Contract electronics assemblers need a benchtop robot that solders wired and through-hole joints left over after the boards' main soldering. It moves a hot iron and solder wire to taught points, in small batches that change daily. Iron and wire must reach a joint from almost any side.

The buyer runs the robots two shifts a day and pays for repairs. Its own fitters must change tips and reach the electronics at the bench with hand tools, and wearing parts should be trade items. The tip runs at up to 380 °C and needs cleaning between joints without an operator. Flux fumes and solder splashes are normal; the station provides guarding and extraction.

This is a middle-priced product, 300 a year. The maker builds small production machines. It has machining, sheet-metal, welding, printing and assembly shops, and buys castings, forgings, mouldings, extrusions, gears, springs, circuit boards and coatings from trade suppliers.

| Need | Target or limit |
|---|---|
| Travel | 400 mm across, 400 mm fore and aft, 100 mm vertical; approach turned through 300° |
| Speed | 600 mm/s level, 200 mm/s vertical, 600°/s turning |
| Payload | 5 kg of work and fixture; 2 kg of added tooling at the head |
| Joint height | 10 to 150 mm above the work surface; resetting by hand between jobs is allowed |
| Repeatability at the tip | ±0.1 mm |
| Force on the joint | 6 N at most, with work up to 2 mm too high |
| Wire | 0.8 mm flux-cored, fed at 50 mm/s or more, from 1 kg reels 82 mm across and 97 mm long |
| Bench space, with all attachments and leads | 1,000 wide, 900 deep, 1,000 mm high |
| Mass | 70 kg |
| Services | 220 V, 280 W; air at 4 to 7 bar |
| Stop | drives lose power and the head stays up |

---

## What the joint and the clock ask

I want full level speed within 0.1 s, so 6 m/s². The table with its carriage is about 4 kg, plus 5 kg of work: 9 × 6 = 54 N. The crossing head is about 9.3 kg, plus 2 kg of tooling: 11.3 × 6 = 68 N. The vertical slide with tooling is about 6.1 kg, or 60 N of weight. These masses are estimates until pieces are weighed.

## Who moves: work or bridge

| Choice | Taken | Alternative, and why it loses |
|---|---|---|
| Frame | Beam on two columns | One column with an arm: 111 N at 475 mm turns the same column by 52,700 × 313 / (69,000 × 488,000) = 0.0005 rad. The head sags 0.23 mm at the far end |
| Fore and aft | Table moves | Moving bridge: about 26.3 kg × 6 = 158 N, more than one 1.2 N m motor holds on its belt (126 N) |
| Level drives | Toothed belt, 60 mm a turn | Screw of 10 mm lead: 3,600 rpm for 600 mm/s, against 600 rpm |
| Vertical drive | Ball screw, 10 mm lead | The same belt: holding 60 N takes 0.57 N m of brake, against 0.1 N m |
| Turning | Iron on the turning axis | Iron 40 mm off axis: each half turn moves the tip 80 mm, which X and Y must make good |
| Tip cleaning | Air jet into a box | Wet sponge: refilling, and a chilled tip. Brush: another motor and a wearing part |

The columns are 45 × 110 mm. With rigid joints, the X drive's 100 N peak sways them 100 × 313³ / (24 × 69,000 × 488,000) = 0.004 mm.

## Two belt axes from one set of parts

X and Y share motor, 20-tooth pulley, 9 mm belt, idler and clamp. The motor's 1.2 N m on a 9.55 mm pitch radius holds 126 N; I rate the axis at 60 N, with 100 N peak. Each axis has two 15 mm profile rails 100 mm apart and four blocks. Rail seats and shoulders are milled together, so the shoulders align the rails.

X travels 416 mm. It reaches from the cleaner on the left to the table's right edge, so cleaning needs no extra axis. Rubber pads stand 1 mm beyond each end of travel.

## A head that cannot drop

Z turns at 1,200 rpm for 200 mm/s. One rail carries the slide. Even with all 60 N at the iron, 153 mm ahead of the rail seat, two blocks 87 mm apart see 9.2 N m / 0.087 m = 105 N each. A spring-applied 0.3 N m brake on the screw holds 0.3 × 2π / 0.01 = 188 N.

The turning unit bolts to rows of holes 15 mm apart. In its upper position the tip works 68 to 168 mm above the table; 60 mm lower, 8 to 108 mm.

## Iron, wire and a soft landing

A hollow spindle in two 15 × 24 × 5 bearings carries the iron. Their centres are only 11.5 mm apart and the tip is about 100 mm below, which magnifies play almost ninefold. A wave spring therefore preloads them while their retaining compound sets.

The motor holds 0.42 × 3 = 1.26 N m through 16:48 teeth; I rate the axis at 0.6 N m, with 1.1 N m peak. Taking all 0.3 kg that turns, spindle and pulley included, at 80 mm radius, reaching 600°/s in 0.1 s needs 0.3 × 0.08² × 105 = 0.2 N m.

Iron and needle slide up together by 3 mm when the tip lands. The spring's 0.49 N/mm, compressed 2.5 to 5.5 mm, gives 1.2 to 2.7 N. With about 2 N of weight, the joint sees 3 to 5 N.

The feed wheel's track is 19.6 mm across. One turn a second feeds 62 mm/s, and 0.13 N m pushes with 13 N, unless the pinched wire slips first.

## Pieces for 300 machines a year

Laser-cut sheet needs no dies. Extrusions save milling long hollow members from solid, and both columns use one section.

| Pieces | Material | Process and what it asks |
|---|---|---|
| Base shell, frame ends, cross members | steel DC01, 2 and 3 mm | laser, fold, weld; dowel holes reamed after welding |
| Column pads, motor plates | mild steel S235 | laser; pads welded in and reamed, plates tapped |
| Drawer floor | galvanised steel DX51D | laser, fold |
| Columns, beam, Y bed, Z housing, X cover | aluminium 6063-T6 | constant section, sawn, drilled; rail seats milled |
| Carriages, table, bridge, slide plate, R arm | aluminium 6061-T6 | milled; cutter radii in inside corners |
| Head cover | aluminium 5052-H32 | laser, fold |
| Spindle, iron body, tip sleeve | stainless steel 303 | turned |
| Slag box, splash hood, nozzle | stainless steel 304 | folded sheet; bent tube |
| Feed wheel | steel C45 | turned, track knurled |
| Wire guides | acetal | turned |
| Pendant shells | ABS | injection moulded; 1° draft |

Motors, rails, ball screw, bearings, belts, brake, tip cartridge, heating controller, supply and valve are bought.

## Leads that move, twist and fold

Head cables climb inside the left column and cross in a cable chain. The iron's lead hangs free for 550 mm: 150° either way is 273° per metre, so it must be torsion cable. Control and driver boards, supply and valve ride on a drawer. One loom, clipped at both ends, folds as the drawer comes out.

## Building and repairing it

1. Weld, ream and coat the base.
2. Build the Y unit on the bench, then set it on its dowels.
3. Fit left column, beam and right column. The beam is dowelled at the left and squared to Y at the right.
4. Add the Z unit, then the slide plate with iron, feeder and reel.
5. Fit front, drawer, cleaner, controller and pendant.

To change a cold tip, the fitter draws the needle back in its clamp and unscrews one sleeve with a 12 mm spanner. The slag box lifts 11 mm and draws out to the left.

## Check against the brief

| Target | Verdict |
|---|---|
| Travel | Met by the axes: 416, 400 and 100 mm, 300°. The cleaner takes up the left end: low joints near it cannot be approached from every side. The blocked zone must be worked out, and the buyer asked whether fixtures can avoid it |
| Speeds | To be tested under load; the motors turn at 600 rpm (X, Y), 1,200 (Z) and 300 (R) |
| Payload | To be tested. Without rail friction, Y needs 54 N; X needs 68 N, above its 60 N rating but within its 100 N peak |
| Joint height | Met: 8 to 168 mm in two settings |
| Repeatability | To be tested. The iron's 0.04 mm bush play alone allows 0.02 + 0.04 × 68 / 50 = ±0.07 mm. Belts, rails and steppers have ±0.03 mm left; if their sum is more, the bushes must fit closer |
| Joint force | 3 mm of float covers the height error; 3 to 5 N is an estimate, to be tested with the lead attached |
| Wire | The reel fits. 62 mm/s at the wheel; to be tested through the bent tube |
| Bench space | Met: 884 × 809 × 890 mm. Mains cords and the air supply's hose are not counted; the limit leaves them at least 160 mm behind their sockets to bend in |
| Mass | Specified at 55 kg; a sum of estimates gives 62 kg. To be weighed; both are under 70 kg |
| Services | 220 V and 4 bar met. 280 W is not shown yet. Heating up at the iron's full 150 W with all axes driven would miss it: 24 V × 5.4 A + 150 W is already 280 W before supply losses. The heating controller therefore limits the iron to 90 W, and both supplies are ordered at 80 % efficiency or better: (130 + 90) / 0.8 = 275 W. That leaves 5 W on an estimated current, so current and losses have to be measured before release; if they are higher, the iron's limit must fall. The tip takes at least 150 / 90 = 1.7 times as long to heat |
| Stop | Met: two relays in series cut the drives; the brake holds 188 N against 60 N |
| 380 °C tip | To be tested with the bought cartridge at 90 W, as must the air jet's cleaning |
| Service with hand tools | Met in layout: a 12 mm spanner for the tip, five M4 screws for the drawer; times to be tested |
| Two shifts a day | Life not shown: to be worked out for rails, screw, bearings and belts, and tested on the twisting lead |
| Trade wearing parts | Missed in part: belts, bearings, bushes and tip cartridge are bought, but feed wheel and wire guides are made. Trade ones must replace them |
| Price | Not costed; the pendant's moulds must be paid for by only 300 sets a year |

Trade-offs, and what they leave open:

- The steppers have no encoders, so a lost step shows only at the next homing. How often to home has to be agreed with the buyer.
- The table is 320 × 250 mm, less than the travel; larger fixtures overhang it.
- A loaded table at the rear puts 99 N on one cross member, which bends up to 0.08 mm; the float absorbs it.
- The drawer needs free space behind the base, so a robot against a wall must be turned. Whether the buyer's benches allow that is still to be asked.
- Wipers, bearing shields and cover strips are the only seals. A trial with flux and splashes must show whether more are needed.
- The robot takes wire up to 0.8 mm, which is what the brief asks. Thicker wire would need another needle, holder and outlet guide; from 1.2 mm, the bore of the wire tube, also a wider tube with its fittings.

design.py (build123d, millimetres) builds the pieces and their assembly, and ends with product, the parts list, where each made piece names the folder of its shop programs. Its other words: bodies: what moves as one, the first standing still; joins: how the copies of a body hold; joints: a tree, each at 0 in the pose drawn; stops: copies that meet at the end of a range; couples: gears, screws, belts and cables; springs: their two ends; cables: drawn only; order: each copy with the way it comes from, and how far; show: about six seconds of the product at work; slings: cloth or cord fast to two bodies; carries: the load of its use; yearly: how many are made in a year; spec: the ratings, loads, sizes and flows of such a product; drives: what moves each axis; tools: tool points with their payload. Part 1 of 5:

FILE: design.py
"""Four-axis benchtop soldering robot: 400 x 400 x 100 mm, iron and wire needle turning through 300 degrees."""

import math
from contextlib import contextmanager

from build123d import *


# ---------------------------------------------------------------- sizes
PITCH = {3: 0.5, 4: 0.7, 5: 0.8, 6: 1, 8: 1.25}  # ISO coarse threads
CLEAR = {3: 3.4, 4: 4.5, 5: 5.5, 6: 6.6}  # ISO 273 medium
SHEET, THICK_SHEET, THIN_SHEET = 1.5, 2, 1
EDGE_BREAK = 0.3  # on the cut edges of large panels, where a hand meets them
CLINCH = {3: (4.2, 6.3, 1.5), 4: (5.4, 7.9, 2), 5: (6.4, 8.7, 2), 6: (8.7, 11, 4)}  # self-clinching nuts: hole, body, height
LEAD_IN, BOND = 0.5, 0.03  # a bearing that is set in retaining compound has this play
SLIP = 0.02  # a dowel is pressed into one piece and has this play in the other
X_TRAVEL, Y_TRAVEL, Z_TRAVEL, R_TRAVEL, R_HOME = 416, 400, 100, 300, 58  # X reaches from the cleaner to the table's far edge


def grid(us, vs):
    return [(u, v) for u in us for v in vs]


def pair(half, middle=0):
    return (middle - half, middle + half)


def row(pitch, count, middle=0):
    return [middle + pitch * (k - (count - 1) / 2) for k in range(count)]


def polar(radius, angle, centre=(0, 0)):
    return (centre[0] + radius * math.cos(math.radians(angle)), centre[1] + radius * math.sin(math.radians(angle)))


# Base: x across, y from the fascia back, z from the bench
BASE_HALF, BASE_REAR, BASE_LOW, DECK = 315, 642, 20, 167
FLOOR_OPENING, FLOOR_HALF, FRAME_OPENING = 240, 270, 235  # the floor is a drawer on the shell's flanges
FLOOR_LOW = BASE_LOW + THICK_SHEET
FLOOR_TOP = FLOOR_LOW + SHEET
FEET = grid(pair(280), (70, 600))
FLOOR_SCREWS = grid(row(200, 3), (32,))  # to the rear panel
FASCIA_DEEP, FASCIA_LOW = 28, 15
FASCIA_POSTS = grid(pair(250), (45, 110))
REAR_PANEL_Y = 640
REAR_SCREWS = grid(pair(298), (40, 147)) + [(0, 157)]
MEMBER_YS, MEMBER_T = (110, 480), 3
PAD_T = 6
CONSOLE_HALF, CONSOLE_OUT, CONSOLE_TOP, CONSOLE_LOW, CONSOLE_LEDGE = 274, 52, 133, 16, 10
CONSOLE_KNEE = CONSOLE_TOP - (CONSOLE_OUT - CONSOLE_LEDGE)  # the key slope lies at 45 degrees
KEY_XS, KEY_DOWN = (-220, -171, -122, 171, 220), 28  # feed, return, clean, home, start; down the slope
STOP_AT, SERIAL_AT = (-26, 64), (-24, 54)
FAN_AT, FAN_PITCH, INLET_AT = (-150, 93), 71.5, (200, 93)
FAN_SCREWS, GUARD_WIRE = grid(pair(FAN_PITCH / 2), pair(FAN_PITCH / 2)), 1.6
ROUND_SOCKETS = {4: (85, 120), 5: (130, 120), 6: (130, 70), 7: (85, 70)}  # by pins
PENDANT_SOCKET_AT, EARTH_SOCKET_AT, AIR_IN_AT = (-50, 70), (40, 70), (-215, 70)
D_SUB_SCREWS, D_SUB_SHELL, D_SUB_HOLE = 12.5, (19.3, 10.7), (20.5, 11.4)  # D-sub 9, shell size E of IEC 60807

# On the floor
SUPPLY_AT, SUPPLY_SCREWS = (165, 450), grid(pair(25), pair(75))
VALVE_AT, VALVE_SCREWS = (-215, 500), grid((0,), pair(12))
EARTH_STUD_AT, SHELL_STUD_AT = (200, 605), (-290, 500)
LOOM_IN, LOOM_OUT, LOOM_BORE, LOOM_REACH = (-190, 75), (-258, MEMBER_YS[1]), 34, 26  # the loom's clips, on the drawer and under the rear cross member
LOOM_SCREW, LOOM_POST = (LOOM_IN[0], LOOM_IN[1] + LOOM_REACH), (LOOM_OUT[0] + LOOM_REACH, LOOM_OUT[1])
BOARD_T, BOARD_LIFT = 1.6, 10
CONTROL_AT, CONTROL_SIZE, CONTROL_MIDDLE, CONTROL_HOLES = (0, 170), (180, 150), 15, grid((-84, 0, 84), pair(54)) + grid(pair(84), (84,))
DRIVER_SIZE, DRIVER_HOLES = (56, 76), grid(pair(23), pair(33))
DRIVER_AT = dict(zip(("z", "r", "feed", "x", "y"), grid(row(66, 5, -66), (330,))))
CONTROL_PLUGS = {"z": (-66, 50), "r": (-42, 50), "feed": (-18, 50), "x": (18, 50), "y": (42, 50), "drive power": (-40, 78),
                 "head": (-58, -50), "x home": (-32, -50), "y home": (-16, -50), "serial": (18, -50), "keys": (42, -50), "stop": (66, -50),
                 "valve": (-81, -30), "fan": (-81, -14), "pendant": (-81, 12), "supply": (81, 32), "key box": (81, 10), "heater": (81, -8), "spare": (81, -31)}
DRIVER_PLUGS = {"signal": (0, -32), "power in": (20, -16), "power out": (-20, -16), "motor": (0, 30)}

# Columns
COLUMN_W, COLUMN_D, COLUMN_Y, COLUMN_LOW, COLUMN_TOP, CAP_T = 45, 110, 580, 15, 592, 3
COLUMN_INNER, COLUMN_WALL = 8, 4
COLUMN_BOLTS, COLUMN_DOWELS = grid(pair(32, COLUMN_Y), (45, 135)), grid((COLUMN_Y,), (40, 145))
CAP_SCREWS = grid((COLUMN_INNER / 2,), pair(30))
HARNESS_D, HARNESS_LOW, HARNESS_HIGH = 30, (COLUMN_Y, 90), (603, 515)
PENDANT_Y, PENDANT_X, STRAP_LOW, STRAP_TOP, STRAP_HALF, CRADLE_T = 596, -389, 334, 357, 43, 3
CRADLE_SCREWS = grid(pair(25, PENDANT_Y), (310, 390))
SHELF_Z, SHELF_FRONT, SHELF_REAR, SHELF_OUT, SHELF_TOP = 254, 492, 645, 471, 412
SHELF_SCREWS = grid(pair(30, COLUMN_Y), (280, 390))
CONTROLLER_AT, CONTROLLER_SIZE, CONTROLLER_FOOT = (417, 500), (96, 140, 150), 6
CONTROLLER_FEET = grid(pair(34), (20, 120))
REGULATOR_AT, REGULATOR_SCREWS = (-343, 508), ((-6, 0), (14, 0))

# Belt axes X and Y: x along the travel, y across, z up from the rail seats
RAIL_Y, RAIL_PITCH, RAIL_H, RAIL_SINK, BLOCK_H, BLOCK_HOLES = 50, 60, 15, 5.3, 28, grid(pair(13), pair(13))  # profile rail 15
SEAT_W, WEB_TOP, WEB_LOW = 16, -1, -7
RAIL_W, SHOULDER_W, SHOULDER_H = 15, 3, 2.5  # each rail is pushed against a shoulder that is milled with its seat
SHOULDER_Y = RAIL_Y + RAIL_W / 2
CARRIAGE_TOP, COVER_Z, END_T, SINK = BLOCK_H + 10, 41, 12, 4.5
BELT_PITCH, BELT_TEETH, PULLEY_TEETH, BELT_W, BELT_Z = 3, 348, 20, 9, 19.35  # HTD 3M
BELT_BACK, BELT_LAND, BELT_TOOTH = 0.8, 0.38, 1.15
BELT_SPAN = (BELT_TEETH - PULLEY_TEETH) * BELT_PITCH / 2
PITCH_R = PULLEY_TEETH * BELT_PITCH / (2 * math.pi)
PULLEY_Z, PULLEY_HUB = 5.5, 7.5
CLAMP_FROM_IDLER, CLAMP_HALF, CLAMP_OUT, CLAMP_LOW = 36, 20, 24, 8
CLAMP_Y, CLAMP_PIN_X, CLAMP_SLOT_W, CLAMP_SLOT_DEEP = 17, 15, 3.1, 2.5  # the clamp's two pins run up a slot under the carriage
CLAMP_SCREWS, CLAMP_PINS, PINCH_SCREWS = grid(pair(6), (CLAMP_Y,)), grid(pair(CLAMP_PIN_X), (CLAMP_Y,)), grid(pair(14), (11.8,))
MOTOR_57_HOLES, MOTOR_42_HOLES = grid(pair(23.57), pair(23.57)), grid(pair(15.5), pair(15.5))  # NEMA 23, NEMA 17
MOTOR_PLATE, MOTOR_PLATE_SLOTS, MOTOR_WINDOW = (106, 58, 5), grid(pair(42), pair(20)), (68, 58, 6)
TENSIONER_D, TENSIONER_THROW = 24, 3
TENSIONER_AT = (-(MOTOR_PLATE[0] + TENSIONER_D) / 2, -TENSIONER_THROW)  # its screw, from the motor
IDLER_LOW, IDLER_TOP, IDLER_D, IDLER_FLANGE, IDLER_BEARING_Z = 13, 25.7, 16, 22, 14.5
POST_FOOT, POST_SHOULDER, POST_JOURNAL, POST_BORE = 16, 8, 5.99, 4.2
SENSOR_Y, SENSOR_SCREWS, SENSOR_H, FLAG_SCREWS = -21, grid(pair(12), (0,)), 16, grid(pair(5), (7,))
SENSOR_LEAD = 32  # from the sensor to the hole for its lead
BUFFER_H, BUFFER_Z, BUFFER_PAD = 6, 33, (35, 10)
COVER_SCREWS = pair(18)
# half length of bed, rail and carriage; half the block spacing; idler; the carriage at home, and its travel
X_AXIS = dict(bed=BASE_HALF, rail=300, carriage=88, blocks=57, idler=-246, home=-X_TRAVEL / 2, travel=X_TRAVEL)
Y_AXIS = dict(bed=293, rail=280, carriage=74, blocks=44, idler=-266, home=-Y_TRAVEL / 2, travel=Y_TRAVEL)
RAIL_HOLES = grid(row(RAIL_PITCH, 10), pair(RAIL_Y))

BEAM_Z, BEAM_SEAT_Y, BEAM_HALF, BEAM_FRONT, BEAM_SLOT, X_COVER_HALF = 515, 569, 77, 44, 59, 41
BEAM_BACK = BEAM_FRONT - COLUMN_D
BEAM_BOLTS, BEAM_DOWELS = grid(pair(67), (-13, -53)), grid(pair(72), (-5,))  # dowelled at the left end; X is set square to Y at the right
BEAM_EXIT, BEAM_EXIT_D = (-272, 0), 26
X_RIB = (43, 56)
GUARD_Y, GUARD_TOP = 29.5, BLOCK_H - 1  # two fins keep fingers from belt and pulley
BED_Y, BED_SEAT_Z, BED_HALF, BED_WALL_TOP, BED_BOLT_Y = 336, 160, 88, 26, 76
BED_DOWEL_AT = (BED_BOLT_Y, 14)  # on each cross member
Y_COVER_HALF, Y_COVER_T, Y_COVER_LIP, Y_RIB = 96, SHEET, 14, (101, 114)
Y_KEEL_IN, Y_KEEL_LOW, Y_GROOVE_IN, Y_GROOVE_LOW = BED_HALF + 1, 20, 92, 25  # the carriage reaches under the cover's lips
TABLE, TABLE_Y, TABLE_TOP = (320, 250, 10), 125, 215
TABLE_SCREWS = grid(pair(60), pair(107))  # along and across the carriage
TABLE_HOLES, TABLE_DOWELS = grid(pair(145), pair(100)), grid(pair(145), (0,))

# Cable chain
CHAIN_PITCH, CHAIN_H, CHAIN_FRONT, CHAIN_REAR, CHAIN_WALL = 35, 28, 613, 658, 1.5
CHAIN_END_X, CHAIN_RUN, CHAIN_BENDS, CHAIN_BAR, CHAIN_PIN = -243, 9, 7, 16, 8
CHAIN_LOW = COLUMN_TOP + SHEET + CHAIN_H / 2
CHAIN_HIGH = CHAIN_LOW + CHAIN_PITCH / math.tan(math.pi / 2 / CHAIN_BENDS)
CHAIN_SCREWS = grid((CHAIN_END_X + 9, CHAIN_END_X + 26), (650,))
TRAY_SCREWS = grid(row(170, 4, 22), (603,))

# Head: x across, y up, z forward from the Z rail's seat
HEAD_X, HEAD_SEAT_Y, HEAD_Z = -256, 501, 600
HOUSING_HALF, HOUSING_WALL, HOUSING_REAR, HOUSING_FRONT, HOUSING_LOW, HOUSING_TOP, HOUSING_SLOT = 50, 4, -8, 54, -185, 180, 40
HEAD_BOLT_XS = (-34, 0, 34)
Z_COVER_HALF, Z_COVER_T, Z_RIB = 29, 3, (30, 38)
Z_RAIL_X, Z_RAIL_Y, Z_RAIL_L, Z_BLOCK_YS = -21, -35, 270, (-25, 62)
Z_RAIL_HOLES = grid((Z_RAIL_X,), row(RAIL_PITCH, 5, Z_RAIL_Y))
SCREW_X, SCREW_Z, SCREW_LEAD = 17, 20, 10
SCREW_TAIL, SCREW_SHOULDER, Z_MOTOR_Y, COUPLING_Y = -109, 60, 120, 83
CROSS_LOW, CROSS_TOP, RIB_FRONT = -2, 40, 57
NUT_SCREWS = [polar(16, a, (SCREW_X, SCREW_Z)) for a in (45, 135, 225, 315)]
MOUNT_HALF, MOUNT_SPINE, MOUNT_FLANGE, MOUNT_LOW = 19, 8, Z_MOTOR_Y - 8, SCREW_SHOULDER - 3
MOUNT_SCREWS, TAIL_SCREWS = grid(pair(13.5, SCREW_X), (82, 98)), grid(pair(13.5, SCREW_X), (SCREW_TAIL - 6,))
BEARING_CAP_SCREWS, TAIL_FRONT, TAIL_T = grid(pair(15, SCREW_X), (SCREW_Z,)), 38.5, 12
POCKET_Z, POCKET_HALF, POCKET_R = WEB_TOP - 0.5, MOUNT_HALF + 0.02, 10  # mount and tail block stand in pockets that are milled with the rail's seat
POCKET_YS = ((MOUNT_LOW - 12, Z_MOTOR_Y), (SCREW_TAIL - TAIL_T - 10.5, SCREW_TAIL + 10.5))
Z_BRAKE_D, Z_BRAKE_L, Z_BRAKE_BORE, Z_BRAKE_FLAT, Z_BRAKE_SCREWS = 37, 30, 6, 2.5, grid((0,), pair(15))
MOTOR_NOTCH = (-12, 46, 108)
FOOT_BLOCK_SCREWS = grid(pair(38), (HOUSING_LOW + 5,))
Z_COVER_SCREWS = grid(pair(15), (HOUSING_LOW + 5,)) + [(0, Z_MOTOR_Y - 4)]
Z_BUFFER_AT = (SCREW_X, 6)
Z_SENSOR_AT, Z_SENSOR_LEAD = (-36, 112), (-36, 146)
BRIDGE_T, PLATE_T = 8, 8
PLATE_REAR = RIB_FRONT + BRIDGE_T
PLATE_FRONT = PLATE_REAR + PLATE_T
RIB_SCREWS, PLATE_SCREWS = grid(pair(34), (8, 30)), grid(pair(45), (6, 31))
PLATE_LOW, PLATE_TOP, PLATE_NARROW = -153, 152, 40
ROW_X, ROW_PITCH, ROW_TOP = 31, 15, -86
PLATE_ROWS = grid(pair(ROW_X), [ROW_TOP - ROW_PITCH * k for k in range(4)])
BOX_REAR, BOX_LAP = -109, 4
BOX_SCREWS = grid((20, 100), (-4.5,))
Z_CARRIAGE_LOW = -45
BOX_IN, BOX_OUT, IRON_SOCKET_AT = (-26, 160), (32, -62), (140, -88)  # cable holes in rear and right wall
HATCH_HALF, HATCH_YS, HATCH_OPENING, HATCH_SCREWS = 47, (23, 118), (-35, 35, 27, 112), grid(pair(41.5), (40, 100))
BRACKET_SCREWS = grid((-30, 35), (134,))
HEAD_BOARD_Y, HEAD_BOARD_LIFT, HEAD_BOARD_SIZE, HEAD_BOARD_HOLES = 59, 30, (90, 92), grid(pair(40), pair(28))
HEAD_PLUGS = {**dict(zip(("z in", "r in", "feed in", "signal"), grid((-28, -10, 6, 26), (37,)))), **dict(zip(("brake", "z", "z home"), grid(row(22, 3), (5,)))),
              **dict(zip(("r", "feed", "r home", "wire out"), grid(row(16, 4), (-27,))))}
CLIP_Y, CLIP_REACH, CLIP_BORE, CLIP_T = 19, 18, 17, 1.2  # holds the slide's leads

# R unit: on the iron's axis, z up from the top of the arm, y toward the slide plate
R_OUT, R_Z = 80, 497
ARM_T, ARM_NOSE, ARM_NECK, ARM_HALF, ARM_STEP = 20, 15.5, 13, 21.8, 52.5
EAR_TOP, EAR_OUT, EAR_T = 54, 38, 9
EAR_HOLES = grid(pair(ROW_X), [ROW_TOP + HEAD_Z - R_Z + ROW_PITCH * k for k in range(-2, 3)])  # the unit is set to the work's height, as drawn or down to 60 lower
R_MOTOR_Z = -6
R_BELT_PITCH, R_BELT_TEETH, R_BIG, R_SMALL, R_BELT_SPAN, R_BELT_Z = 2, 108, 48, 16, 75.3, -25.5  # GT2
R_BEARING_ZS, WAVE_SPRING_H = (-17, -5.5), 1.5
R_STOP_R, R_OVERRUN = 25, 0.6  # the head of the pulley's screw meets a pin under the arm just beyond each end of the range
R_STOP_ASIDE = R_OVERRUN + math.degrees(math.asin((7 + 4) / 2 / R_STOP_R))
R_STOPS = [polar(R_STOP_R, a) for a in (R_HOME + R_STOP_ASIDE, R_HOME - R_TRAVEL - R_STOP_ASIDE)]
R_CAP_SCREWS = grid((0,), (20, 28))
HOOD_FRONT, HOOD_TOP, HOOD_LOW, HOOD_SCREWS = 51.5, 51, -50, grid((68,), (-9.5, -16.5))
R_SENSOR_Z = 39
SPINDLE_D, SPINDLE_BORE, SPINDLE_COLLAR, SPINDLE_LOW, SPINDLE_TOP = 15 - BOND, 10.5, 17.6, -46, 13
FLOAT, KEY_Z, KEY_SLOT = 3, 6.5, 3.03  # the iron and its needle ride up in the spindle when the tip lands
KEY_ENDS = (KEY_Z - 0.2, KEY_Z + FLOAT)
BUSH_D, BUSH_L, UPPER_BUSH_Z = 12, 10, -6
CUSHION, CUSHION_L = dict(outer=12, wire=0.7, coils=3, free=10.5), 8  # stainless for the shank's heat; 1.2 to 2.7 N, which with the iron's weight puts 3 to 5 N on the joint
COLLAR_LOW, COLLAR_TOP, COLLAR_D, LUG_TOP, LUG_END, COLLAR_SCREW_X, COLLAR_SCREW_Z = 4, 21, 25, R_SENSOR_Z - 2, 30, -16.5, 16
ARC_CENTRE, ARC_IN, ARC_OUT, ARC_END, ARC_FRONT, ARC_REAR, ARC_SET = (0, -67), 77, 104, 64, 1, 6, 56
ARC_MID = (ARC_IN + ARC_OUT) / 2
ARC_SCREWS, R_FLAG_SCREWS = grid((22,), (14, 27)), grid((16, 25), (9.5,))
HANDLE_D, HANDLE_TOP, SHANK_D, IRON_BORE, NOSE_END, NOSE_THREAD = 17, 66, 9.98, 6, -65, (9, 0.75)
IRON_CLIP_Z = SPINDLE_LOW - CUSHION_L
HANDLE_BORE, HANDLE_FLOOR, CARTRIDGE_SOCKET_L = 12, HANDLE_TOP - 40, 24  # the cartridge plugs into a socket in the handle
TUBE_CLIP_Z, TUBE_CLIP_X = 56, -10.3
SLEEVE_TOP, SLEEVE_NUT, SLEEVE_FLATS, SLEEVE_D, SLEEVE_END = -57.5, 14, 12, 9, -93
TIP_TOP, TIP_SEAT, TIP_END, TIP_D, HEATER_D = -73, -91, -114, 7, 4
NEEDLE_ANGLE, NEEDLE_CLAMP_AT, NEEDLE_PIVOT, NEEDLE_ARM_T = 40, 78, 8, 4
HOLDER_FROM, HOLDER_TO, HOLDER_D, NEEDLE_FROM, NEEDLE_L = 42, 90, 6.95, 5, 56
HOLDER_SOCKET, HOLDER_THREAD, TUBE_D, TUBE_SOCKET, FITTING_THREAD, FITTING_L = 29, 9.5, 2, 2.2, 8, 11  # PTFE tube 2 x 1.2, gripped by a push-in fitting at each end

# Feeder: on the wire's line, x across, y up, z forward from the frame's face
FEEDER_Y, POST_L = 88, 35  # hexagon posts of this length carry the feeder, and the loom's clip
FRAME_LEFT, FRAME_RIGHT, FRAME_LOW, FRAME_TOP, FRAME_DEEP = -34, 36, -47, 29, 24
FEEDER_POSTS = ((-27, -37), (28, -37), (28, 19))
WIRE_Z, WIRE_D, WHEEL_D, ROLLER_D = 8, 0.8, 20, 13
WHEEL_X, ROLLER_X, WIRE_X = -WHEEL_D / 2, ROLLER_D / 2, 0.1
LEVER_PIVOT, LEVER_REAR, LEVER_FRONT = (17, 14), 12, 19.8
PINCH_X, PINCH_Z, PINCH_SEAT, PINCH_L = 27, 16, 4, 16
GUIDE_D, INLET_L, OUTLET_L = 8, 15, 36
SPOOL_Y, SPOOL_Z, SPOOL_ARM_X, SPOOL_ARM_T, SPOOL_ARM_LOW = 249, 98, -48, 8, 41
SPOOL_ARM_SCREWS = grid((SPOOL_ARM_X + SPOOL_ARM_T / 2,), (55, 135))
SPOOL_D, SPOOL_L, WINDING_D, AXLE_D, AXLE_COLLAR, AXLE_L = 82, 97, 66, 11.9, 9, 129
BRAKE_T, BRAKE_GAP = 4, 2.8
WATCH_TOP, WATCH_T, WATCH_SCREWS, WATCH_BRACKET_SCREWS = 188, 3, pair(9), grid(pair(12), (140,))

# Tip cleaner
CLEANER_AT, CLEANER, LID_T, LID_EAVE = (-281, 404), (68, 132, 76), 22, 3
CLEANER_SCREWS, CLEANER_WALL_Y = grid((360, 440), (110, 145)), CLEANER[1] / 2 + 0.3  # the box stands loose between the bracket's two walls
SLAG_STUD_AT, LID_KEY_HALF = (-22, 66), 12
SPLASH_AT, SPLASH_W, SPLASH_L, SPLASH_SLOPE, SPLASH_FOOT = (-21, -41), 48, 39, 42, 12  # the hood opens toward the tip
SPLASH_SCREWS = grid((-7,), pair(12))
NOZZLE_X, NOZZLE_Z, NOZZLE_OUT, NOZZLE_BLOCK = 23, 65, 11, (22, 14, 16)
AIR_UP_AT = (CLEANER_AT[0] + NOZZLE_X, CLEANER_AT[1] - CLEANER[1] / 2 - NOZZLE_OUT)

# Pendant: x across, y along from the shoulders, z out of its face from the seam
PENDANT_WIDE, PENDANT_GRIP, PENDANT_TOP, PENDANT_LOW = 50, 40, 131, -139
PENDANT_FRONT, PENDANT_BACK, PENDANT_WALL, DRAFT = 20, 25, 2.5, 1
PENDANT_POSTS = grid(pair(28), (-122, -4, 112))
DISPLAY_Y, KEYPAD_Y, KEYPAD_TAIL_Y = 67, -62, -14
PENDANT_LEAD_Y, PENDANT_NECK, NOTCH_LEAN = 45, 7, 5  # the lead's notch widens toward the seam
PENDANT_LEAD_D, SLACK_END_X, SLACK_YS = 4.5, 270, (705, 755)  # the lead is 1.5 m long, to reach the front; its slack lies on the bench behind the base
PENDANT_PLUGS = {"lead": (-22, PENDANT_LEAD_Y), "keypad": (0, -26), "display": (0, 22)}


# ---------------------------------------------------------------- features
UP, DOWN = (Align.CENTER, Align.CENTER, Align.MIN), (Align.CENTER, Align.CENTER, Align.MAX)
CUT = Mode.SUBTRACT


def spots(face, level, points=((0, 0),)):
    """Places on a face such as "-y", their z pointing out of it; points give the other two coordinates."""
    k = "xyz".index(face[1])
    out = [(1 if face[0] == "+" else -1) * (i == k) for i in range(3)]
    return [Plane((*p[:k], level, *p[k:]), (0, 1, 0) if k == 0 else (1, 0, 0), out).location for p in points]


def shifted(points, by):
    return [(u + by[0], v + by[1]) for u, v in points]


def across(axis, low, high):
    """The sketch plane from which an extrusion runs between low and high along the axis."""
    return {"x": Plane.YZ.offset(low), "y": Plane.XZ.offset(-high), "z": Plane.XY.offset(low)}[axis]


def outline(points, plane=Plane.XY):
    """A closed sketch; a third number rounds that corner."""
    area = sum(a[0] * b[1] - b[0] * a[1] for a, b in zip(points, points[1:] + points[:1]))
    with BuildSketch(plane) as sketch:
        Polygon(*[p[:2] for p in (points if area > 0 else points[::-1])], align=None)
        for radius in sorted({p[2] for p in points if len(p) > 2 and p[2]}):
            fillet([v for v in sketch.vertices() if any(p[2:] == (radius,) and math.dist(p[:2], (v.X, v.Y)) < 1e-4 for p in points)], radius)
    return sketch.sketch


def rectangle(u0, u1, v0, v1, radius=0):
    return [(u0, v0, radius), (u1, v0, radius), (u1, v1, radius), (u0, v1, radius)]


def mirrored(half):
    """An outline from its right half."""
    return half + [(-p[0], *p[1:]) for p in half[::-1] if p[0]]


def prism(axis, low, high, points, mode=Mode.ADD):
    extrude(outline(points, across(axis, low, high)), amount=high - low, mode=mode)


def block(x0, x1, y0, y1, z0, z1, mode=Mode.ADD):
    with Locations(((x0 + x1) / 2, (y0 + y1) / 2, (z0 + z1) / 2)):
        Box(abs(x1 - x0), abs(y1 - y0), abs(z1 - z0), mode=mode)


def strip(axis, low, high, path, t):
    """Folded sheet: its section lies to the left of the path, bent at an inside radius of one thickness."""
    ways = [(Vector(*b) - Vector(*a)).normalized() for a, b in zip(path, path[1:])]
    near, far = [], []
    for point, a, b in zip(path, ways[:1] + ways, ways + ways[-1:]):
        mitre = Vector(-a.Y - b.Y, a.X + b.X) * (t / (1 + a.dot(b)))
        turn = a.cross(b).Z
        radii = (0, 0) if abs(turn) < 1e-9 else (2 * t, t) if turn > 0 else (t, 2 * t)
        near.append((*point, radii[0]))
        far.append((point[0] + mitre.X, point[1] + mitre.Y, radii[1]))
    prism(axis, low, high, near + far[::-1])


def lathe(profile, mode=Mode.ADD):
    """Revolves (radius, z) points about z."""
    revolve(outline(profile, Plane.XZ), Axis.Z, mode=mode)


def boss(places, d, height):
    with Locations(*places):
        Cylinder(d / 2, height, align=UP)


def drill(places, d, depth):
    with Locations(*places):
        Cylinder(d / 2, depth, align=DOWN, mode=CUT)


def tap(places, m, depth, blind=False):
    drill(places, m, depth)
    if blind:
        drill(places, m - PITCH[m], depth + 3 * PITCH[m])


def sink(places, d, mouth):
    with Locations(*places):
        Cone(d / 2, mouth / 2, (mouth - d) / 2, align=DOWN, mode=CUT)


def countersunk(places, m, depth):
    drill(places, CLEAR[m], depth)
    sink(places, CLEAR[m], 2.24 * m + 0.04)  # ISO 10642


def counterbored(places, m, depth):
    drill(places, CLEAR[m], depth)
    drill(places, 1.5 * m + 2, SINK)


def clinch_holes(places, m, depth):
    drill(places, CLINCH[m][0], depth)


def seat(places, d, depth):
    drill(places, d, depth)
    sink(places, d, d + 2 * LEAD_IN)


def slots(places, length, width, depth, turn=0):
    with BuildSketch(*[Plane(p) for p in places]) as sketch:
        SlotOverall(length, width, rotation=turn)
    extrude(sketch.sketch, amount=-depth, mode=CUT)


def d_sub_hole(place, t):
    with BuildSketch(Plane(place)) as sketch:
        RectangleRounded(*D_SUB_HOLE, 3)
        SlotCenterToCenter(2 * D_SUB_SCREWS, 3.1)
    extrude(sketch.sketch, amount=-t, mode=CUT)


def rims(shape, axis, *levels):
    """The edges that lie in the planes across the axis."""
    return ShapeList(edge for level in levels for edge in shape.edges().filter_by(Plane((0, 0, 0), z_dir=axis.direction)).filter_by_position(axis, *pair(0.01, level)))


def edge_breaks(places, length):
    """Takes the corner off the straight edges that run along y of the places."""
    with Locations(*places):
        Box(EDGE_BREAK * math.sqrt(2), length, EDGE_BREAK * math.sqrt(2), rotation=(0, 45, 0), mode=CUT)


def hexagon(flats, low, high, mode=Mode.ADD):
    prism("z", low, high, [polar(flats / math.sqrt(3), a) for a in range(0, 360, 60)], mode)


# ---------------------------------------------------------------- base
def make_base_shell(broken=True):
    t, length = THICK_SHEET, Y_AXIS["bed"]
    with BuildPart() as shell:
        strip("y", FASCIA_DEEP, BASE_REAR, [(FLOOR_OPENING, BASE_LOW), (BASE_HALF, BASE_LOW), (BASE_HALF, DECK), (-BASE_HALF, DECK), (-BASE_HALF, BASE_LOW), (-FLOOR_OPENING, BASE_LOW)], t)
        prism("z", DECK - t, DECK, rectangle(*pair(BED_HALF + 1), *pair(length + 1, BED_Y), 1), CUT)  # the Y bed rises through the deck
        drill(spots("-x", -BASE_HALF, COLUMN_BOLTS) + spots("+x", BASE_HALF, COLUMN_BOLTS), CLEAR[6], t)
        drill(spots("-x", -BASE_HALF, COLUMN_DOWELS) + spots("+x", BASE_HALF, COLUMN_DOWELS), 9, t)
        drill(spots("-x", -BASE_HALF, [HARNESS_LOW]), HARNESS_D, t)
        clinch_holes(spots("-x", -BASE_HALF, CLEANER_SCREWS), 4, t)
        clinch_holes(spots("-z", BASE_LOW, FEET), 6, t)
        drill(spots("-z", BASE_LOW, [SHELL_STUD_AT]), CLEAR[4], t)
        drill(spots("+z", DECK, [AIR_UP_AT]), 12, t)
        if broken:  # the rear end, and the flanges by which it is lifted
            chamfer(rims(shell, Axis.Y, BASE_REAR) + rims(shell, Axis.X, *pair(FLOOR_OPENING)).group_by(Axis.Z)[0], EDGE_BREAK)
    return shell.part


def make_frame_end():
    t, half, slot = THICK_SHEET, BASE_HALF - THICK_SHEET, FLOOR_TOP + 0.7
    with BuildPart() as end:
        prism("y", 0, t, rectangle(-half, half, BASE_LOW + t, DECK - t, 4))
        prism("y", 0, t, mirrored([(FLOOR_HALF + 1, BASE_LOW), (FLOOR_HALF + 1, slot), (FRAME_OPENING, slot, 3), (FRAME_OPENING, 149, 8)]), CUT)  # the drawer's edges run in the slots
        drill(spots("+y", t, FASCIA_POSTS), CLEAR[4], t)
        clinch_holes(spots("+y", t, REAR_SCREWS), 4, t)
    return end.part


def make_cross_member():
    with BuildPart() as member:
        strip("x", *pair(BASE_HALF - THICK_SHEET), [(30, -30), (30, 0), (-30, 0), (-30, -30)], MEMBER_T)
        drill(spots("+z", 0, grid(pair(BED_BOLT_Y), (0,))), CLEAR[6], MEMBER_T)
        drill(spots("+z", 0, [BED_DOWEL_AT]), 8 + SLIP, MEMBER_T)  # reamed after welding, in one jig with the column pads
        tap(spots("+z", 0, [(LOOM_POST[0], 0)]), 4, MEMBER_T)
    return member.part


def make_column_pad():
    with BuildPart() as pad:
        prism("x", 0, PAD_T, rectangle(*pair(50), 30, 157, 6))
        drill(spots("+x", PAD_T, shifted(COLUMN_BOLTS, (-COLUMN_Y, 0))), CLEAR[6], PAD_T)
        drill(spots("+x", PAD_T, shifted(COLUMN_DOWELS, (-COLUMN_Y, 0))), 8 + SLIP, PAD_T)
        drill(spots("+x", PAD_T, shifted([HARNESS_LOW], (-COLUMN_Y, 0))), HARNESS_D, PAD_T)
    return pad.part


BOARD_POSTS = shifted(CONTROL_HOLES, CONTROL_AT) + [p for at in DRIVER_AT.values() for p in shifted(DRIVER_HOLES, at)]


def make_floor(broken=True):
    t, front, rear, half, lip = SHEET, FASCIA_DEEP + 4, REAR_PANEL_Y, FRAME_OPENING - 3, 15.5
    with BuildPart() as floor:
        prism("z", -t, 0, mirrored([(half, front + 6), (half + 3, front + 6), (half + 3, front - 12, 3), (FLOOR_HALF, front - 12, 8), (FLOOR_HALF, rear - 6, 3)]))
        strip("x", -half, half, [(front, lip), (front, -t), (rear, -t), (rear, lip)], t)
        clinch_holes(spots("+y", rear, shifted(FLOOR_SCREWS, (0, -FLOOR_TOP))), 4, t)
        drill(spots("+z", 0, shifted(SUPPLY_SCREWS, SUPPLY_AT) + shifted(VALVE_SCREWS, VALVE_AT)), CLEAR[4], t)
        drill(spots("+z", 0, BOARD_POSTS), 4.2, t)  # M3 clinch standoffs
        drill(spots("+z", 0, [EARTH_STUD_AT]), CLEAR[4], t)
        clinch_holes(spots("+z", 0, [LOOM_SCREW]), 4, t)
        slots(spots("+z", 0, grid(row(14, 24), (75,))), 40, 5, t, 90)  # cooling air comes in here
        if broken:  # the vents, from below
            openings = floor.faces().sort_by(Axis.Z)[0].inner_wires()
            chamfer([edge for wire in openings if len(wire.edges()) > 1 for edge in wire.edges()], EDGE_BREAK)
    return floor.part


def make_rear_panel():
    t, half = SHEET, BASE_HALF - THICK_SHEET - 0.5
    face = lambda points: spots("+y", t, points)
    with BuildPart() as panel:
        prism("y", 0, t, rectangle(-half, half, BASE_LOW + 2.5, DECK - 2.5, 4))
        drill(face(REAR_SCREWS + FLOOR_SCREWS), CLEAR[4], t)
        drill(face(shifted(FAN_SCREWS, FAN_AT)), 5.2, t)
        for rise in row(7, 10):
            slots(face([(FAN_AT[0], FAN_AT[1] + rise)]), 2 * round(math.sqrt(38**2 - rise**2)), 4, t)
        prism("y", 0, t, rectangle(*pair(13.75, INLET_AT[0]), *pair(23.75, INLET_AT[1]), 1), CUT)  # IEC 60320 C14 module
        drill(face(ROUND_SOCKETS.values()), 16.2, t)  # GX16
        drill(face([EARTH_SOCKET_AT]), 8.2, t)
        drill(face([AIR_IN_AT]), 12, t)
        d_sub_hole(face([PENDANT_SOCKET_AT])[0], t)
    return panel.part


def make_fascia(broken=True):
    t, half, low = SHEET, BASE_HALF, FASCIA_LOW
    with BuildPart() as fascia:
        strip("x", *pair(half - 2 * t), [(FASCIA_DEEP, DECK), (0, DECK), (0, low), (FASCIA_DEEP, low)], t)
        strip("z", low + 2 * t, DECK - 2 * t, [(-half, FASCIA_DEEP), (-half, 0), (half, 0), (half, FASCIA_DEEP)], t)
        for z in (low, DECK - t):  # the flanges close the corners
            block(-half, half, 2 * t, FASCIA_DEEP, z, z + t)
        for x in (-half, half - t):
            block(x, x + t, 2 * t, FASCIA_DEEP, low + t + 0.2, DECK - t - 0.2)
        prism("y", 0, t, rectangle(-235, 235, 38, 120, 8), CUT)
        drill(spots("-y", 0, FASCIA_POSTS), 7.1, t)  # M4 clinch standoffs
        if broken:  # the lower flange, which hangs below the base, and the four corners
            edge_breaks([Pos(0, FASCIA_DEEP, low) * Rot(0, 0, 90)], 2 * half)
            edge_breaks([Pos(x, FASCIA_DEEP, z) for x in pair(half) for z in (low, DECK)], 2 * FASCIA_DEEP)
    return fascia.part


KEY_PLACES = [Pos(x, -CONSOLE_LEDGE, CONSOLE_TOP) * Rot(45, 0, 0) * Pos(0, -KEY_DOWN, 0) for x in KEY_XS]
SERIAL_PLACE = spots("-x", -CONSOLE_HALF, [SERIAL_AT])[0] * Rot(0, 0, 90)


def make_console(broken=True):
    t, half, out, low, knee = SHEET, CONSOLE_HALF, CONSOLE_OUT, CONSOLE_LOW, CONSOLE_KNEE
    with BuildPart() as console:
        strip("x", *pair(half - 2 * t), [(0, CONSOLE_TOP), (-CONSOLE_LEDGE, CONSOLE_TOP), (-out, knee), (-out, low), (0, low)], t)
        strip("z", low + 2 * t, knee - 2 * t, [(-half, 0), (-half, -out), (half, -out), (half, 0)], t)
        for x in (-half, half - t):  # the ends close the slope
            prism("x", x, x + t, [(0, low), (0, CONSOLE_TOP), (-CONSOLE_LEDGE, CONSOLE_TOP, 3), (2 * t - out, knee + 2 * t), (2 * t - out, low)])
        drill(KEY_PLACES, 19.2, t)
        drill(spots("+x", half, [STOP_AT]), 22.3, t)
        d_sub_hole(SERIAL_PLACE, t)
        if broken:  # the ends, and both sides of their seams; the breaks run out at the bends
            faces = Pos(0, 0, CONSOLE_TOP), Pos(0, -CONSOLE_LEDGE, CONSOLE_TOP) * Rot(45, 0, 0), Pos(0, 0, low)
            edge_breaks([face * Pos(x, 0, 0) for face in faces for inset in (0, t, 2 * t) for x in pair(half - inset)], 3 * out)
    return console.part


# ---------------------------------------------------------------- columns and beam
def column_section(side):
    """Outline and hollow of the extrusion, from its inner face toward the given side."""
    half = COLUMN_D / 2
    grooves = [(x, y + dy) for y in (18, -18) for x, dy in ((0, 3), (1.5, 1.5), (1.5, -1.5), (0, -3))]
    outer = [(0, -half, 2), (COLUMN_W, -half, 4), (COLUMN_W, half, 4), (0, half, 2), *grooves]
    hollow = rectangle(COLUMN_INNER, COLUMN_W - COLUMN_WALL, *pair(half - COLUMN_WALL), 2)
    return [[(side * p[0], *p[1:]) for p in points] for points in (outer, hollow)]


BEAM_BOLTS_IN_COLUMN, BEAM_DOWELS_IN_COLUMN = [[(BEAM_SEAT_Y - z, BEAM_Z + y) for y, z in points] for points in (BEAM_BOLTS, BEAM_DOWELS)]


def column(side, fittings):
    inward, outward = ("+x", "-x")[::-side]
    own = lambda points: shifted(points, (-COLUMN_Y, 0))
    outer, hollow = column_section(side)
    with BuildPart() as post:
        prism("z", COLUMN_LOW, COLUMN_TOP, outer)
        prism("z", COLUMN_LOW, COLUMN_TOP, hollow, CUT)
        tap(spots(inward, 0, own(COLUMN_BOLTS)), 6, COLUMN_INNER)
        drill(spots(inward, 0, own(COLUMN_DOWELS)), 8, COLUMN_INNER)  # 8 H7
        drill(spots(inward, 0, own(BEAM_BOLTS_IN_COLUMN)), CLEAR[6], COLUMN_INNER)
        drill(spots(outward, side * COLUMN_W, own(BEAM_BOLTS_IN_COLUMN)), 11, COLUMN_WALL)  # for the key
        tap(spots(outward, side * COLUMN_W, own(fittings)), 4, COLUMN_WALL)
        tap(spots("+z", COLUMN_TOP, [(side * x, y) for x, y in CAP_SCREWS]), 3, 8, blind=True)
        if side < 0:  # the harness climbs this one, and the air regulator hangs behind it
            drill(spots(inward, 0, own([HARNESS_LOW, HARNESS_HIGH])), HARNESS_D, COLUMN_INNER)
            drill(spots(inward, 0, own(BEAM_DOWELS_IN_COLUMN)), 4 + SLIP, COLUMN_INNER)
            tap(spots("+y", COLUMN_D / 2, shifted(REGULATOR_SCREWS, (REGULATOR_AT[0] + BASE_HALF, REGULATOR_AT[1]))), 4, COLUMN_WALL)
    return post.part


def make_left_column():
    return column(-1, CRADLE_SCREWS)


def make_right_column():
    return column(1, SHELF_SCREWS)


def make_column_cap():
    with BuildPart() as cap:
        prism("z", 0, CAP_T, column_section(1)[0][:4])
        countersunk(spots("+z", CAP_T, CAP_SCREWS), 3, CAP_T)
    return cap.part


def rail_seat(middle, stock=0):
    """A raised seat, with its shoulder on the plus side."""
    start, shoulder = middle - SEAT_W / 2, middle + RAIL_W / 2
    return [(start, WEB_TOP), (start, stock), (shoulder - stock, stock), (shoulder - stock, SHOULDER_H), (shoulder + SHOULDER_W, SHOULDER_H), (shoulder + SHOULDER_W, WEB_TOP)]


def rail_seats(stock=0):
    """The web's face with its two rail seats, from -y to +y."""
    right = rail_seat(RAIL_Y, stock)
    return [(-y, z) for y, z in right[::-1]] + right


def beam_section(stock=0):
    half, inner, lip = BEAM_HALF, BEAM_HALF - 5, BEAM_FRONT - 4
    side = [(inner, WEB_TOP, 2), (inner, lip, 2), (BEAM_SLOT, lip, 0.5), (BEAM_SLOT, BEAM_FRONT, 0.5), (half, BEAM_FRONT, 2), (half, BEAM_BACK, 2)]
    seats, fin = rail_seats(stock), [(GUARD_Y, WEB_TOP), (GUARD_Y, GUARD_TOP, 0.8), (GUARD_Y + 2, GUARD_TOP, 0.8), (GUARD_Y + 2.6, WEB_TOP)]
    outer = seats[:6] + [(-p[0], *p[1:]) for p in fin[::-1]] + fin + seats[6:] + mirrored(side)
    duct = mirrored([(61, WEB_LOW, 2), (61, -19, 2), (inner, -19, 2), (inner, -47, 2), (61, -47, 2), (61, BEAM_BACK + 4, 2)])
    return outer, duct


def bed_section(stock=0):
    return rail_seats(stock) + mirrored([(68, WEB_TOP), (68, 2), (BED_HALF - 4, 2, 1), (BED_HALF - 4, BED_WALL_TOP), (BED_HALF, BED_WALL_TOP), (BED_HALF, WEB_LOW, 1)])


def end_screws(axis):
    return grid(pair(axis["bed"] - END_T / 2), pair(RAIL_Y))


def motor_window(axis):
    length, width, radius = MOTOR_WINDOW
    return rectangle(*pair(length / 2, axis["idler"] + BELT_SPAN), *pair(width / 2), radius)


def drive_holes(axis):
    """What the web of a belt axis carries: rails, end blocks, motor, idler and home sensor."""
    web = WEB_TOP - WEB_LOW
    tap(spots("+z", 0, RAIL_HOLES + end_screws(axis)), 4, -WEB_LOW)
    prism("z", WEB_LOW, WEB_TOP, motor_window(axis), CUT)
    tap(spots("+z", WEB_TOP, [(axis["idler"], 0)] + shifted(MOTOR_PLATE_SLOTS + [TENSIONER_AT], (axis["idler"] + BELT_SPAN, 0))), 4, web)
    tap(spots("+z", WEB_TOP, shifted(SENSOR_SCREWS, (axis["home"], SENSOR_Y))), 3, web)
    drill(spots("+z", WEB_TOP, [(axis["home"] + SENSOR_LEAD, SENSOR_Y)]), 10, web)


def make_beam():
    outer, duct = beam_section()
    with BuildPart() as beam:
        prism("x", *pair(BASE_HALF), outer)
        prism("x", *pair(BASE_HALF), duct, CUT)
        drive_holes(X_AXIS)
        tap(spots("+x", BASE_HALF, BEAM_BOLTS) + spots("-x", -BASE_HALF, BEAM_BOLTS), 6, 19, blind=True)
        drill(spots("-x", -BASE_HALF, BEAM_DOWELS), 4, 10)  # 4 H7
        tap(spots("+y", BEAM_HALF, [(x, BEAM_SEAT_Y - y) for x, y in TRAY_SCREWS]), 4, 5)
        drill(spots("-z", BEAM_BACK, [BEAM_EXIT]), BEAM_EXIT_D, 4)
    return beam.part


BED_DOWELS = [(y + BED_DOWEL_AT[1] - BED_Y, -BED_DOWEL_AT[0]) for y in MEMBER_YS]


def make_y_bed():
    with BuildPart() as bed:
        prism("x", *pair(Y_AXIS["bed"]), bed_section())
        drive_holes(Y_AXIS)
        tap(spots("-z", WEB_LOW, grid([y - BED_Y for y in MEMBER_YS], pair(BED_BOLT_Y))), 6, 9)
        drill(spots("-z", WEB_LOW, BED_DOWELS), 8, 9)  # 8 H7
    return bed.part


def cover_screws(axis):
    return grid(pair(axis["bed"] - END_T / 2), COVER_SCREWS)


def x_cover_section():
    t = BEAM_FRONT - COVER_Z
    return mirrored([(X_COVER_HALF, 0, 0.5), (X_COVER_HALF, t, 1), (32, t), (31, t - 0.8), (30, t)])


def make_x_cover():
    with BuildPart() as cover:
        prism("x", *pair(BASE_HALF - 0.5), x_cover_section())
        countersunk(spots("+z", BEAM_FRONT - COVER_Z, cover_screws(X_AXIS)), 3, BEAM_FRONT - COVER_Z)
    return cover.part


def make_y_cover(broken=True):
    t, half, ends = Y_COVER_T, Y_COVER_HALF, pair(Y_AXIS["bed"] + 4)
    with BuildPart() as cover:
        strip("x", *ends, [(half, -Y_COVER_LIP), (half, t), (-half, t), (-half, -Y_COVER_LIP)], t)
        drill(spots("+z", t, cover_screws(Y_AXIS)), CLEAR[3], t)
        if broken:
            chamfer(rims(cover, Axis.X, *ends) + rims(cover, Axis.Y, *pair(half)).group_by(Axis.Z)[0], EDGE_BREAK)
    return cover.part


def end_block(section):
    with BuildPart() as end:
        prism("x", *pair(END_T / 2), section)
        counterbored(spots("+z", COVER_Z, grid((0,), pair(RAIL_Y))), 4, COVER_Z)
        tap(spots("+z", COVER_Z, grid((0,), COVER_SCREWS)), 3, 8, blind=True)
    return end.part


def make_x_end_block():
    arch = [(38, GUARD_TOP + 1.5, 6.2), (38, 0)]  # over the guard fins
    return end_block(mirrored(arch + [(SHOULDER_Y - 0.2, 0), (SHOULDER_Y - 0.2, COVER_Z)]))


def make_y_end_block():
    return end_block(mirrored([(SHOULDER_Y - 3, 0), (SHOULDER_Y + 2.5, 6, 6.2), (BED_HALF - 4.3, 6), (BED_HALF - 4.3, COVER_Z, 1)]))


def block_places(axis):
    return grid(pair(axis["blocks"]), pair(RAIL_Y))


def block_screws(axis):
    return [p for at in block_places(axis) for p in shifted(BLOCK_HOLES, at)]


def clamp_x(axis):
    """The belt clamp, from the middle of its carriage."""
    return axis["idler"] + CLAMP_FROM_IDLER - axis["home"]


def clamp_slot(axis):
    """From and to: as the carriage is slid on, the slot takes the clamp's pins, and its end lines up the screws."""
    return clamp_x(axis) - CLAMP_PIN_X - CLAMP_SLOT_W / 2, axis["carriage"] + 5


def carriage_holes(axis):
    t, (start, end) = CARRIAGE_TOP - BLOCK_H, clamp_slot(axis)
    slots(spots("-z", BLOCK_H, [((start + end) / 2, CLAMP_Y)]), end - start, CLAMP_SLOT_W, CLAMP_SLOT_DEEP)
    counterbored(spots("+z", CARRIAGE_TOP, block_screws(axis) + shifted(CLAMP_SCREWS, (clamp_x(axis), 0))), 4, t)
    tap(spots("+z", CARRIAGE_TOP, shifted(FLAG_SCREWS, (0, SENSOR_Y))), 3, t)


X_RIB_TOP = BEAM_SEAT_Y - HEAD_SEAT_Y + HOUSING_REAR
HEAD_BOLTS = grid(HEAD_BOLT_XS, pair(sum(X_RIB) / 2, BEAM_Z - HEAD_Z))


def make_x_carriage():
    half, head = X_AXIS["carriage"], HEAD_X - X_AXIS["home"]
    with BuildPart() as carriage:
        prism("z", BLOCK_H, CARRIAGE_TOP, rectangle(-half, half, *pair(70), 3))
        for side in (1, -1):  # two ribs reach round the cover strip
            prism("z", CARRIAGE_TOP, X_RIB_TOP, rectangle(-half, head + 44, side * X_RIB[0], side * X_RIB[1], 2))
        carriage_holes(X_AXIS)
        tap(spots("+z", X_RIB_TOP, shifted(HEAD_BOLTS, (head, HEAD_Z - BEAM_Z))), 4, 11, blind=True)
    return carriage.part


Y_RIB_TOP = TABLE_TOP - TABLE[2] - BED_SEAT_Z


def make_y_carriage():
    half, (rib_in, rib_out) = Y_AXIS["carriage"], Y_RIB
    with BuildPart() as carriage:  # the cover's lips hang in the two grooves
        prism("x", -half, half, mirrored([(Y_KEEL_IN, BLOCK_H), (Y_KEEL_IN, Y_KEEL_LOW), (rib_out, Y_KEEL_LOW), (rib_out, Y_RIB_TOP), (rib_in, Y_RIB_TOP),
                                          (rib_in, Y_GROOVE_LOW), (Y_GROOVE_IN, Y_GROOVE_LOW), (Y_GROOVE_IN, CARRIAGE_TOP)]))
        carriage_holes(Y_AXIS)
        tap(spots("+z", Y_RIB_TOP, TABLE_SCREWS), 5, 12, blind=True)
    return carriage.part


TABLE_BOLTS = [(y, BED_Y + Y_AXIS["home"] + x - TABLE_Y) for x, y in TABLE_SCREWS]


def make_table():
    width, depth, t = TABLE
    with BuildPart() as table:
        prism("z", -t, 0, rectangle(*pair(width / 2), *pair(depth / 2), 2))
        countersunk(spots("+z", 0, TABLE_BOLTS), 5, t)
        tap(spots("+z", 0, TABLE_HOLES), 4, t)
        seat(spots("+z", 0, TABLE_DOWELS), 6, t)  # 6 H7, for the fixture's dowels
    return table.part

def make_motor_plate():
    length, width, t = MOTOR_PLATE
    with BuildPart() as plate:
        prism("z", 0, t, rectangle(*pair(length / 2), *pair(width / 2), 3))
        drill(spots("+z", t), 38.4, t)  # NEMA 23 pilot
        tap(spots("+z", t, MOTOR_57_HOLES), 5, t)
        slots(spots("+z", t, MOTOR_PLATE_SLOTS), 10.5, CLEAR[4], t)  # the tensioner pushes the plate back along these
    return plate.part


def make_tensioner():  # an eccentric, turned with a 5 mm key and locked by its screw
    t = MOTOR_PLATE[2]
    with BuildPart() as cam:
        boss(spots("+z", 0, [(0, TENSIONER_THROW)]), TENSIONER_D, t)
        drill(spots("+z", t), CLEAR[4], t)
        prism("z", 0, t, [polar(5.1 / math.sqrt(3), a, (0, 7.5)) for a in range(0, 360, 60)], CUT)
    return cam.part


def make_idler():
    flange, run, low, top = IDLER_FLANGE / 2, IDLER_D / 2, IDLER_LOW, IDLER_TOP
    with BuildPart() as idler:
        lathe([(0, low), (flange, low), (flange, low + 1.2), (run, low + 1.2), (run, top - 1.2), (flange, top - 1.2), (flange, top), (0, top)])
        drill(spots("+z", top), 11, top - low)
        seat(spots("+z", top), 13 + BOND, top - IDLER_BEARING_Z)  # two bearings 686
    return idler.part


IDLER_POST_TOP = IDLER_BEARING_Z + 9.8
IDLER_POST = [(POST_JOURNAL / 2 - 0.3, IDLER_POST_TOP), (POST_JOURNAL / 2, IDLER_POST_TOP - 0.3), (POST_JOURNAL / 2, IDLER_BEARING_Z), (POST_SHOULDER / 2, IDLER_BEARING_Z),
              (POST_SHOULDER / 2, IDLER_LOW - 1), (POST_FOOT / 2 - 1, IDLER_LOW - 1), (POST_FOOT / 2, IDLER_LOW - 2), (POST_FOOT / 2, WEB_TOP)]


def turned(profile):
    """A solid of revolution from its outside, given from the top down."""
    lathe([(0, profile[0][1]), *profile, (0, profile[-1][1])])


def make_idler_post():
    with BuildPart() as post:
        turned(IDLER_POST)
        drill(spots("+z", IDLER_POST_TOP), POST_BORE, IDLER_POST_TOP - WEB_TOP)
    return post.part


BELT_OUTSIDE, BELT_INSIDE = PITCH_R + BELT_BACK, PITCH_R - BELT_LAND - BELT_TOOTH


def make_belt_clamp():
    heel = BELT_Z + BELT_W / 2 + 0.65
    with BuildPart() as clamp:  # the toothed plate rocks on the heel and pinches the belt
        prism("x", *pair(CLAMP_HALF), [(CLAMP_OUT, CLAMP_LOW), (CLAMP_OUT, BLOCK_H), (BELT_INSIDE, BLOCK_H), (BELT_INSIDE, heel), (BELT_OUTSIDE, heel), (BELT_OUTSIDE, CLAMP_LOW)])
        tap(spots("+z", BLOCK_H, CLAMP_SCREWS), 4, 12, blind=True)
        drill(spots("+z", BLOCK_H, CLAMP_PINS), 3, 7)  # 3 H7
        drill(spots("+y", CLAMP_OUT, PINCH_SCREWS), CLEAR[3], CLAMP_OUT - BELT_OUTSIDE)
    return clamp.part


def make_home_flag():
    t = THIN_SHEET
    with BuildPart() as flag:
        strip("x", *pair(9), [(11.5, 0), (-t / 2, 0), (-t / 2, -18)], t)
        drill(spots("+z", 0, FLAG_SCREWS), CLEAR[3], t)
    return flag.part


def make_chain_tray(broken=True):
    t, ends, front, lip = SHEET, (CHAIN_END_X - 8, 300), 596, 11
    with BuildPart() as tray:
        strip("x", *ends, [(front, 0), (CHAIN_REAR + 4, 0), (CHAIN_REAR + 4, lip)], t)
        drill(spots("+z", t, TRAY_SCREWS), CLEAR[4], t)
        clinch_holes(spots("+z", t, CHAIN_SCREWS), 3, t)
        if broken:
            chamfer(rims(tray, Axis.X, *ends) + rims(tray, Axis.Z, lip).filter_by(Axis.X) + rims(tray, Axis.Y, front).group_by(Axis.Z)[-1], EDGE_BREAK)
    return tray.part


# ---------------------------------------------------------------- head
def housing_section(stock=0):
    half, inner, front, lip = HOUSING_HALF, HOUSING_HALF - HOUSING_WALL, HOUSING_FRONT, HOUSING_FRONT - HOUSING_WALL
    side = [(inner, WEB_TOP, 1), (inner, lip, 4), (HOUSING_SLOT, lip), (HOUSING_SLOT, front), (half, front, 8), (half, HOUSING_REAR, 1)]
    return rail_seat(Z_RAIL_X, stock) + mirrored(side)


Z_SENSOR_SCREWS = shifted([(v, u) for u, v in SENSOR_SCREWS], Z_SENSOR_AT)
HEAD_BOARD_POSTS = shifted(HEAD_BOARD_HOLES, (0, HEAD_BOARD_Y))
NOTCH = rectangle(*MOTOR_NOTCH, HOUSING_TOP + 10, 4)


def make_z_housing():
    t = WEB_TOP - HOUSING_REAR
    floor = lambda points: spots("+z", WEB_TOP, points)
    with BuildPart() as housing:
        prism("y", HOUSING_LOW, HOUSING_TOP, housing_section())
        prism("z", HOUSING_REAR, SHOULDER_H, NOTCH, CUT)  # for the motor
        for ys in POCKET_YS:
            prism("z", POCKET_Z, WEB_TOP, rectangle(*pair(POCKET_HALF, SCREW_X), *ys, POCKET_R), CUT)
        tap(spots("+z", 0, Z_RAIL_HOLES), 4, -HOUSING_REAR)
        countersunk(floor(HEAD_BOLTS), 4, t)
        tap(floor(MOUNT_SCREWS), 5, t)
        tap(floor(TAIL_SCREWS), 4, t)
        tap(floor(Z_SENSOR_SCREWS + HEAD_BOARD_POSTS), 3, t)
        drill(floor([Z_SENSOR_LEAD]), 10, t)
        drill(floor(FOOT_BLOCK_SCREWS), CLEAR[4], t)
        tap(spots("+x", HOUSING_HALF, BOX_SCREWS) + spots("-x", -HOUSING_HALF, BOX_SCREWS), 3, 6, blind=True)
    return housing.part


Z_COVER_REAR = HOUSING_FRONT - Z_COVER_T


def make_z_foot_block():
    half, low = HOUSING_HALF - HOUSING_WALL - 0.3, HOUSING_LOW
    left, right = pair(SEAT_W / 2 + SHOULDER_W + 1, Z_RAIL_X)
    relief = [(left, WEB_TOP), (left, 5, 3.2), (right, 5, 3.2), (right, WEB_TOP)]  # over the rail's seat
    with BuildPart() as foot:
        prism("y", low, low + 10, relief + mirrored([(half, WEB_TOP, 2), (half, 44), (HOUSING_SLOT - 7, Z_COVER_REAR)]))
        tap(spots("-z", WEB_TOP, FOOT_BLOCK_SCREWS), 4, 11, blind=True)
        tap(spots("+z", Z_COVER_REAR, [p for p in Z_COVER_SCREWS if p[1] < 0]), 3, 7, blind=True)
    return foot.part


def make_z_cover():
    with BuildPart() as cover:
        prism("z", 0, Z_COVER_T, rectangle(*pair(Z_COVER_HALF), HOUSING_LOW, HOUSING_TOP - 0.5, 1))
        countersunk(spots("+z", Z_COVER_T, Z_COVER_SCREWS), 3, Z_COVER_T)
    return cover.part


SCREW_AT = [(SCREW_X, SCREW_Z)]
Z_BLOCK_SCREWS = [p for y in Z_BLOCK_YS for p in shifted(BLOCK_HOLES, (Z_RAIL_X, y))]
Z_FLAG_SCREWS = shifted([(v, u) for u, v in FLAG_SCREWS], Z_SENSOR_AT)


def make_z_carriage():
    half, spine, top = Z_RIB[1], -3, Z_SENSOR_AT[1] + 10
    with BuildPart() as carriage:
        prism("z", BLOCK_H, CARRIAGE_TOP, [(-half, Z_CARRIAGE_LOW, 2), (spine, Z_CARRIAGE_LOW, 2), (spine, CROSS_LOW, 6.5), (half, CROSS_LOW), (half, CROSS_TOP), (spine, CROSS_TOP, 1.6), (spine, 82, 2), (-18, 92, 8), (-18, top, 2), (-33, top, 2), (-33, 92, 8), (-half, 82, 2)])
        block(spine, half, CROSS_LOW, CROSS_TOP, 2, BLOCK_H)  # holds the ball nut
        for side in (1, -1):  # two ribs reach round the cover strip
            block(side * Z_RIB[0], side * Z_RIB[1], CROSS_LOW, CROSS_TOP, CARRIAGE_TOP, RIB_FRONT)
        drill(spots("+y", CROSS_TOP, SCREW_AT), 24.2, CROSS_TOP - CROSS_LOW)
        tap(spots("+y", CROSS_TOP, NUT_SCREWS), 4, 12, blind=True)
        tap(spots("+z", RIB_FRONT, RIB_SCREWS), 4, 10, blind=True)
        drill(spots("+z", CARRIAGE_TOP, Z_BLOCK_SCREWS), CLEAR[4], 10)
        tap(spots("+z", CARRIAGE_TOP, Z_FLAG_SCREWS), 3, 10)
    return carriage.part


Z_MOTOR_SCREWS = shifted(MOTOR_57_HOLES, SCREW_AT[0])
Z_SEAT = 11.9  # the two bearings stand 0.1 proud, so that the cap clamps them
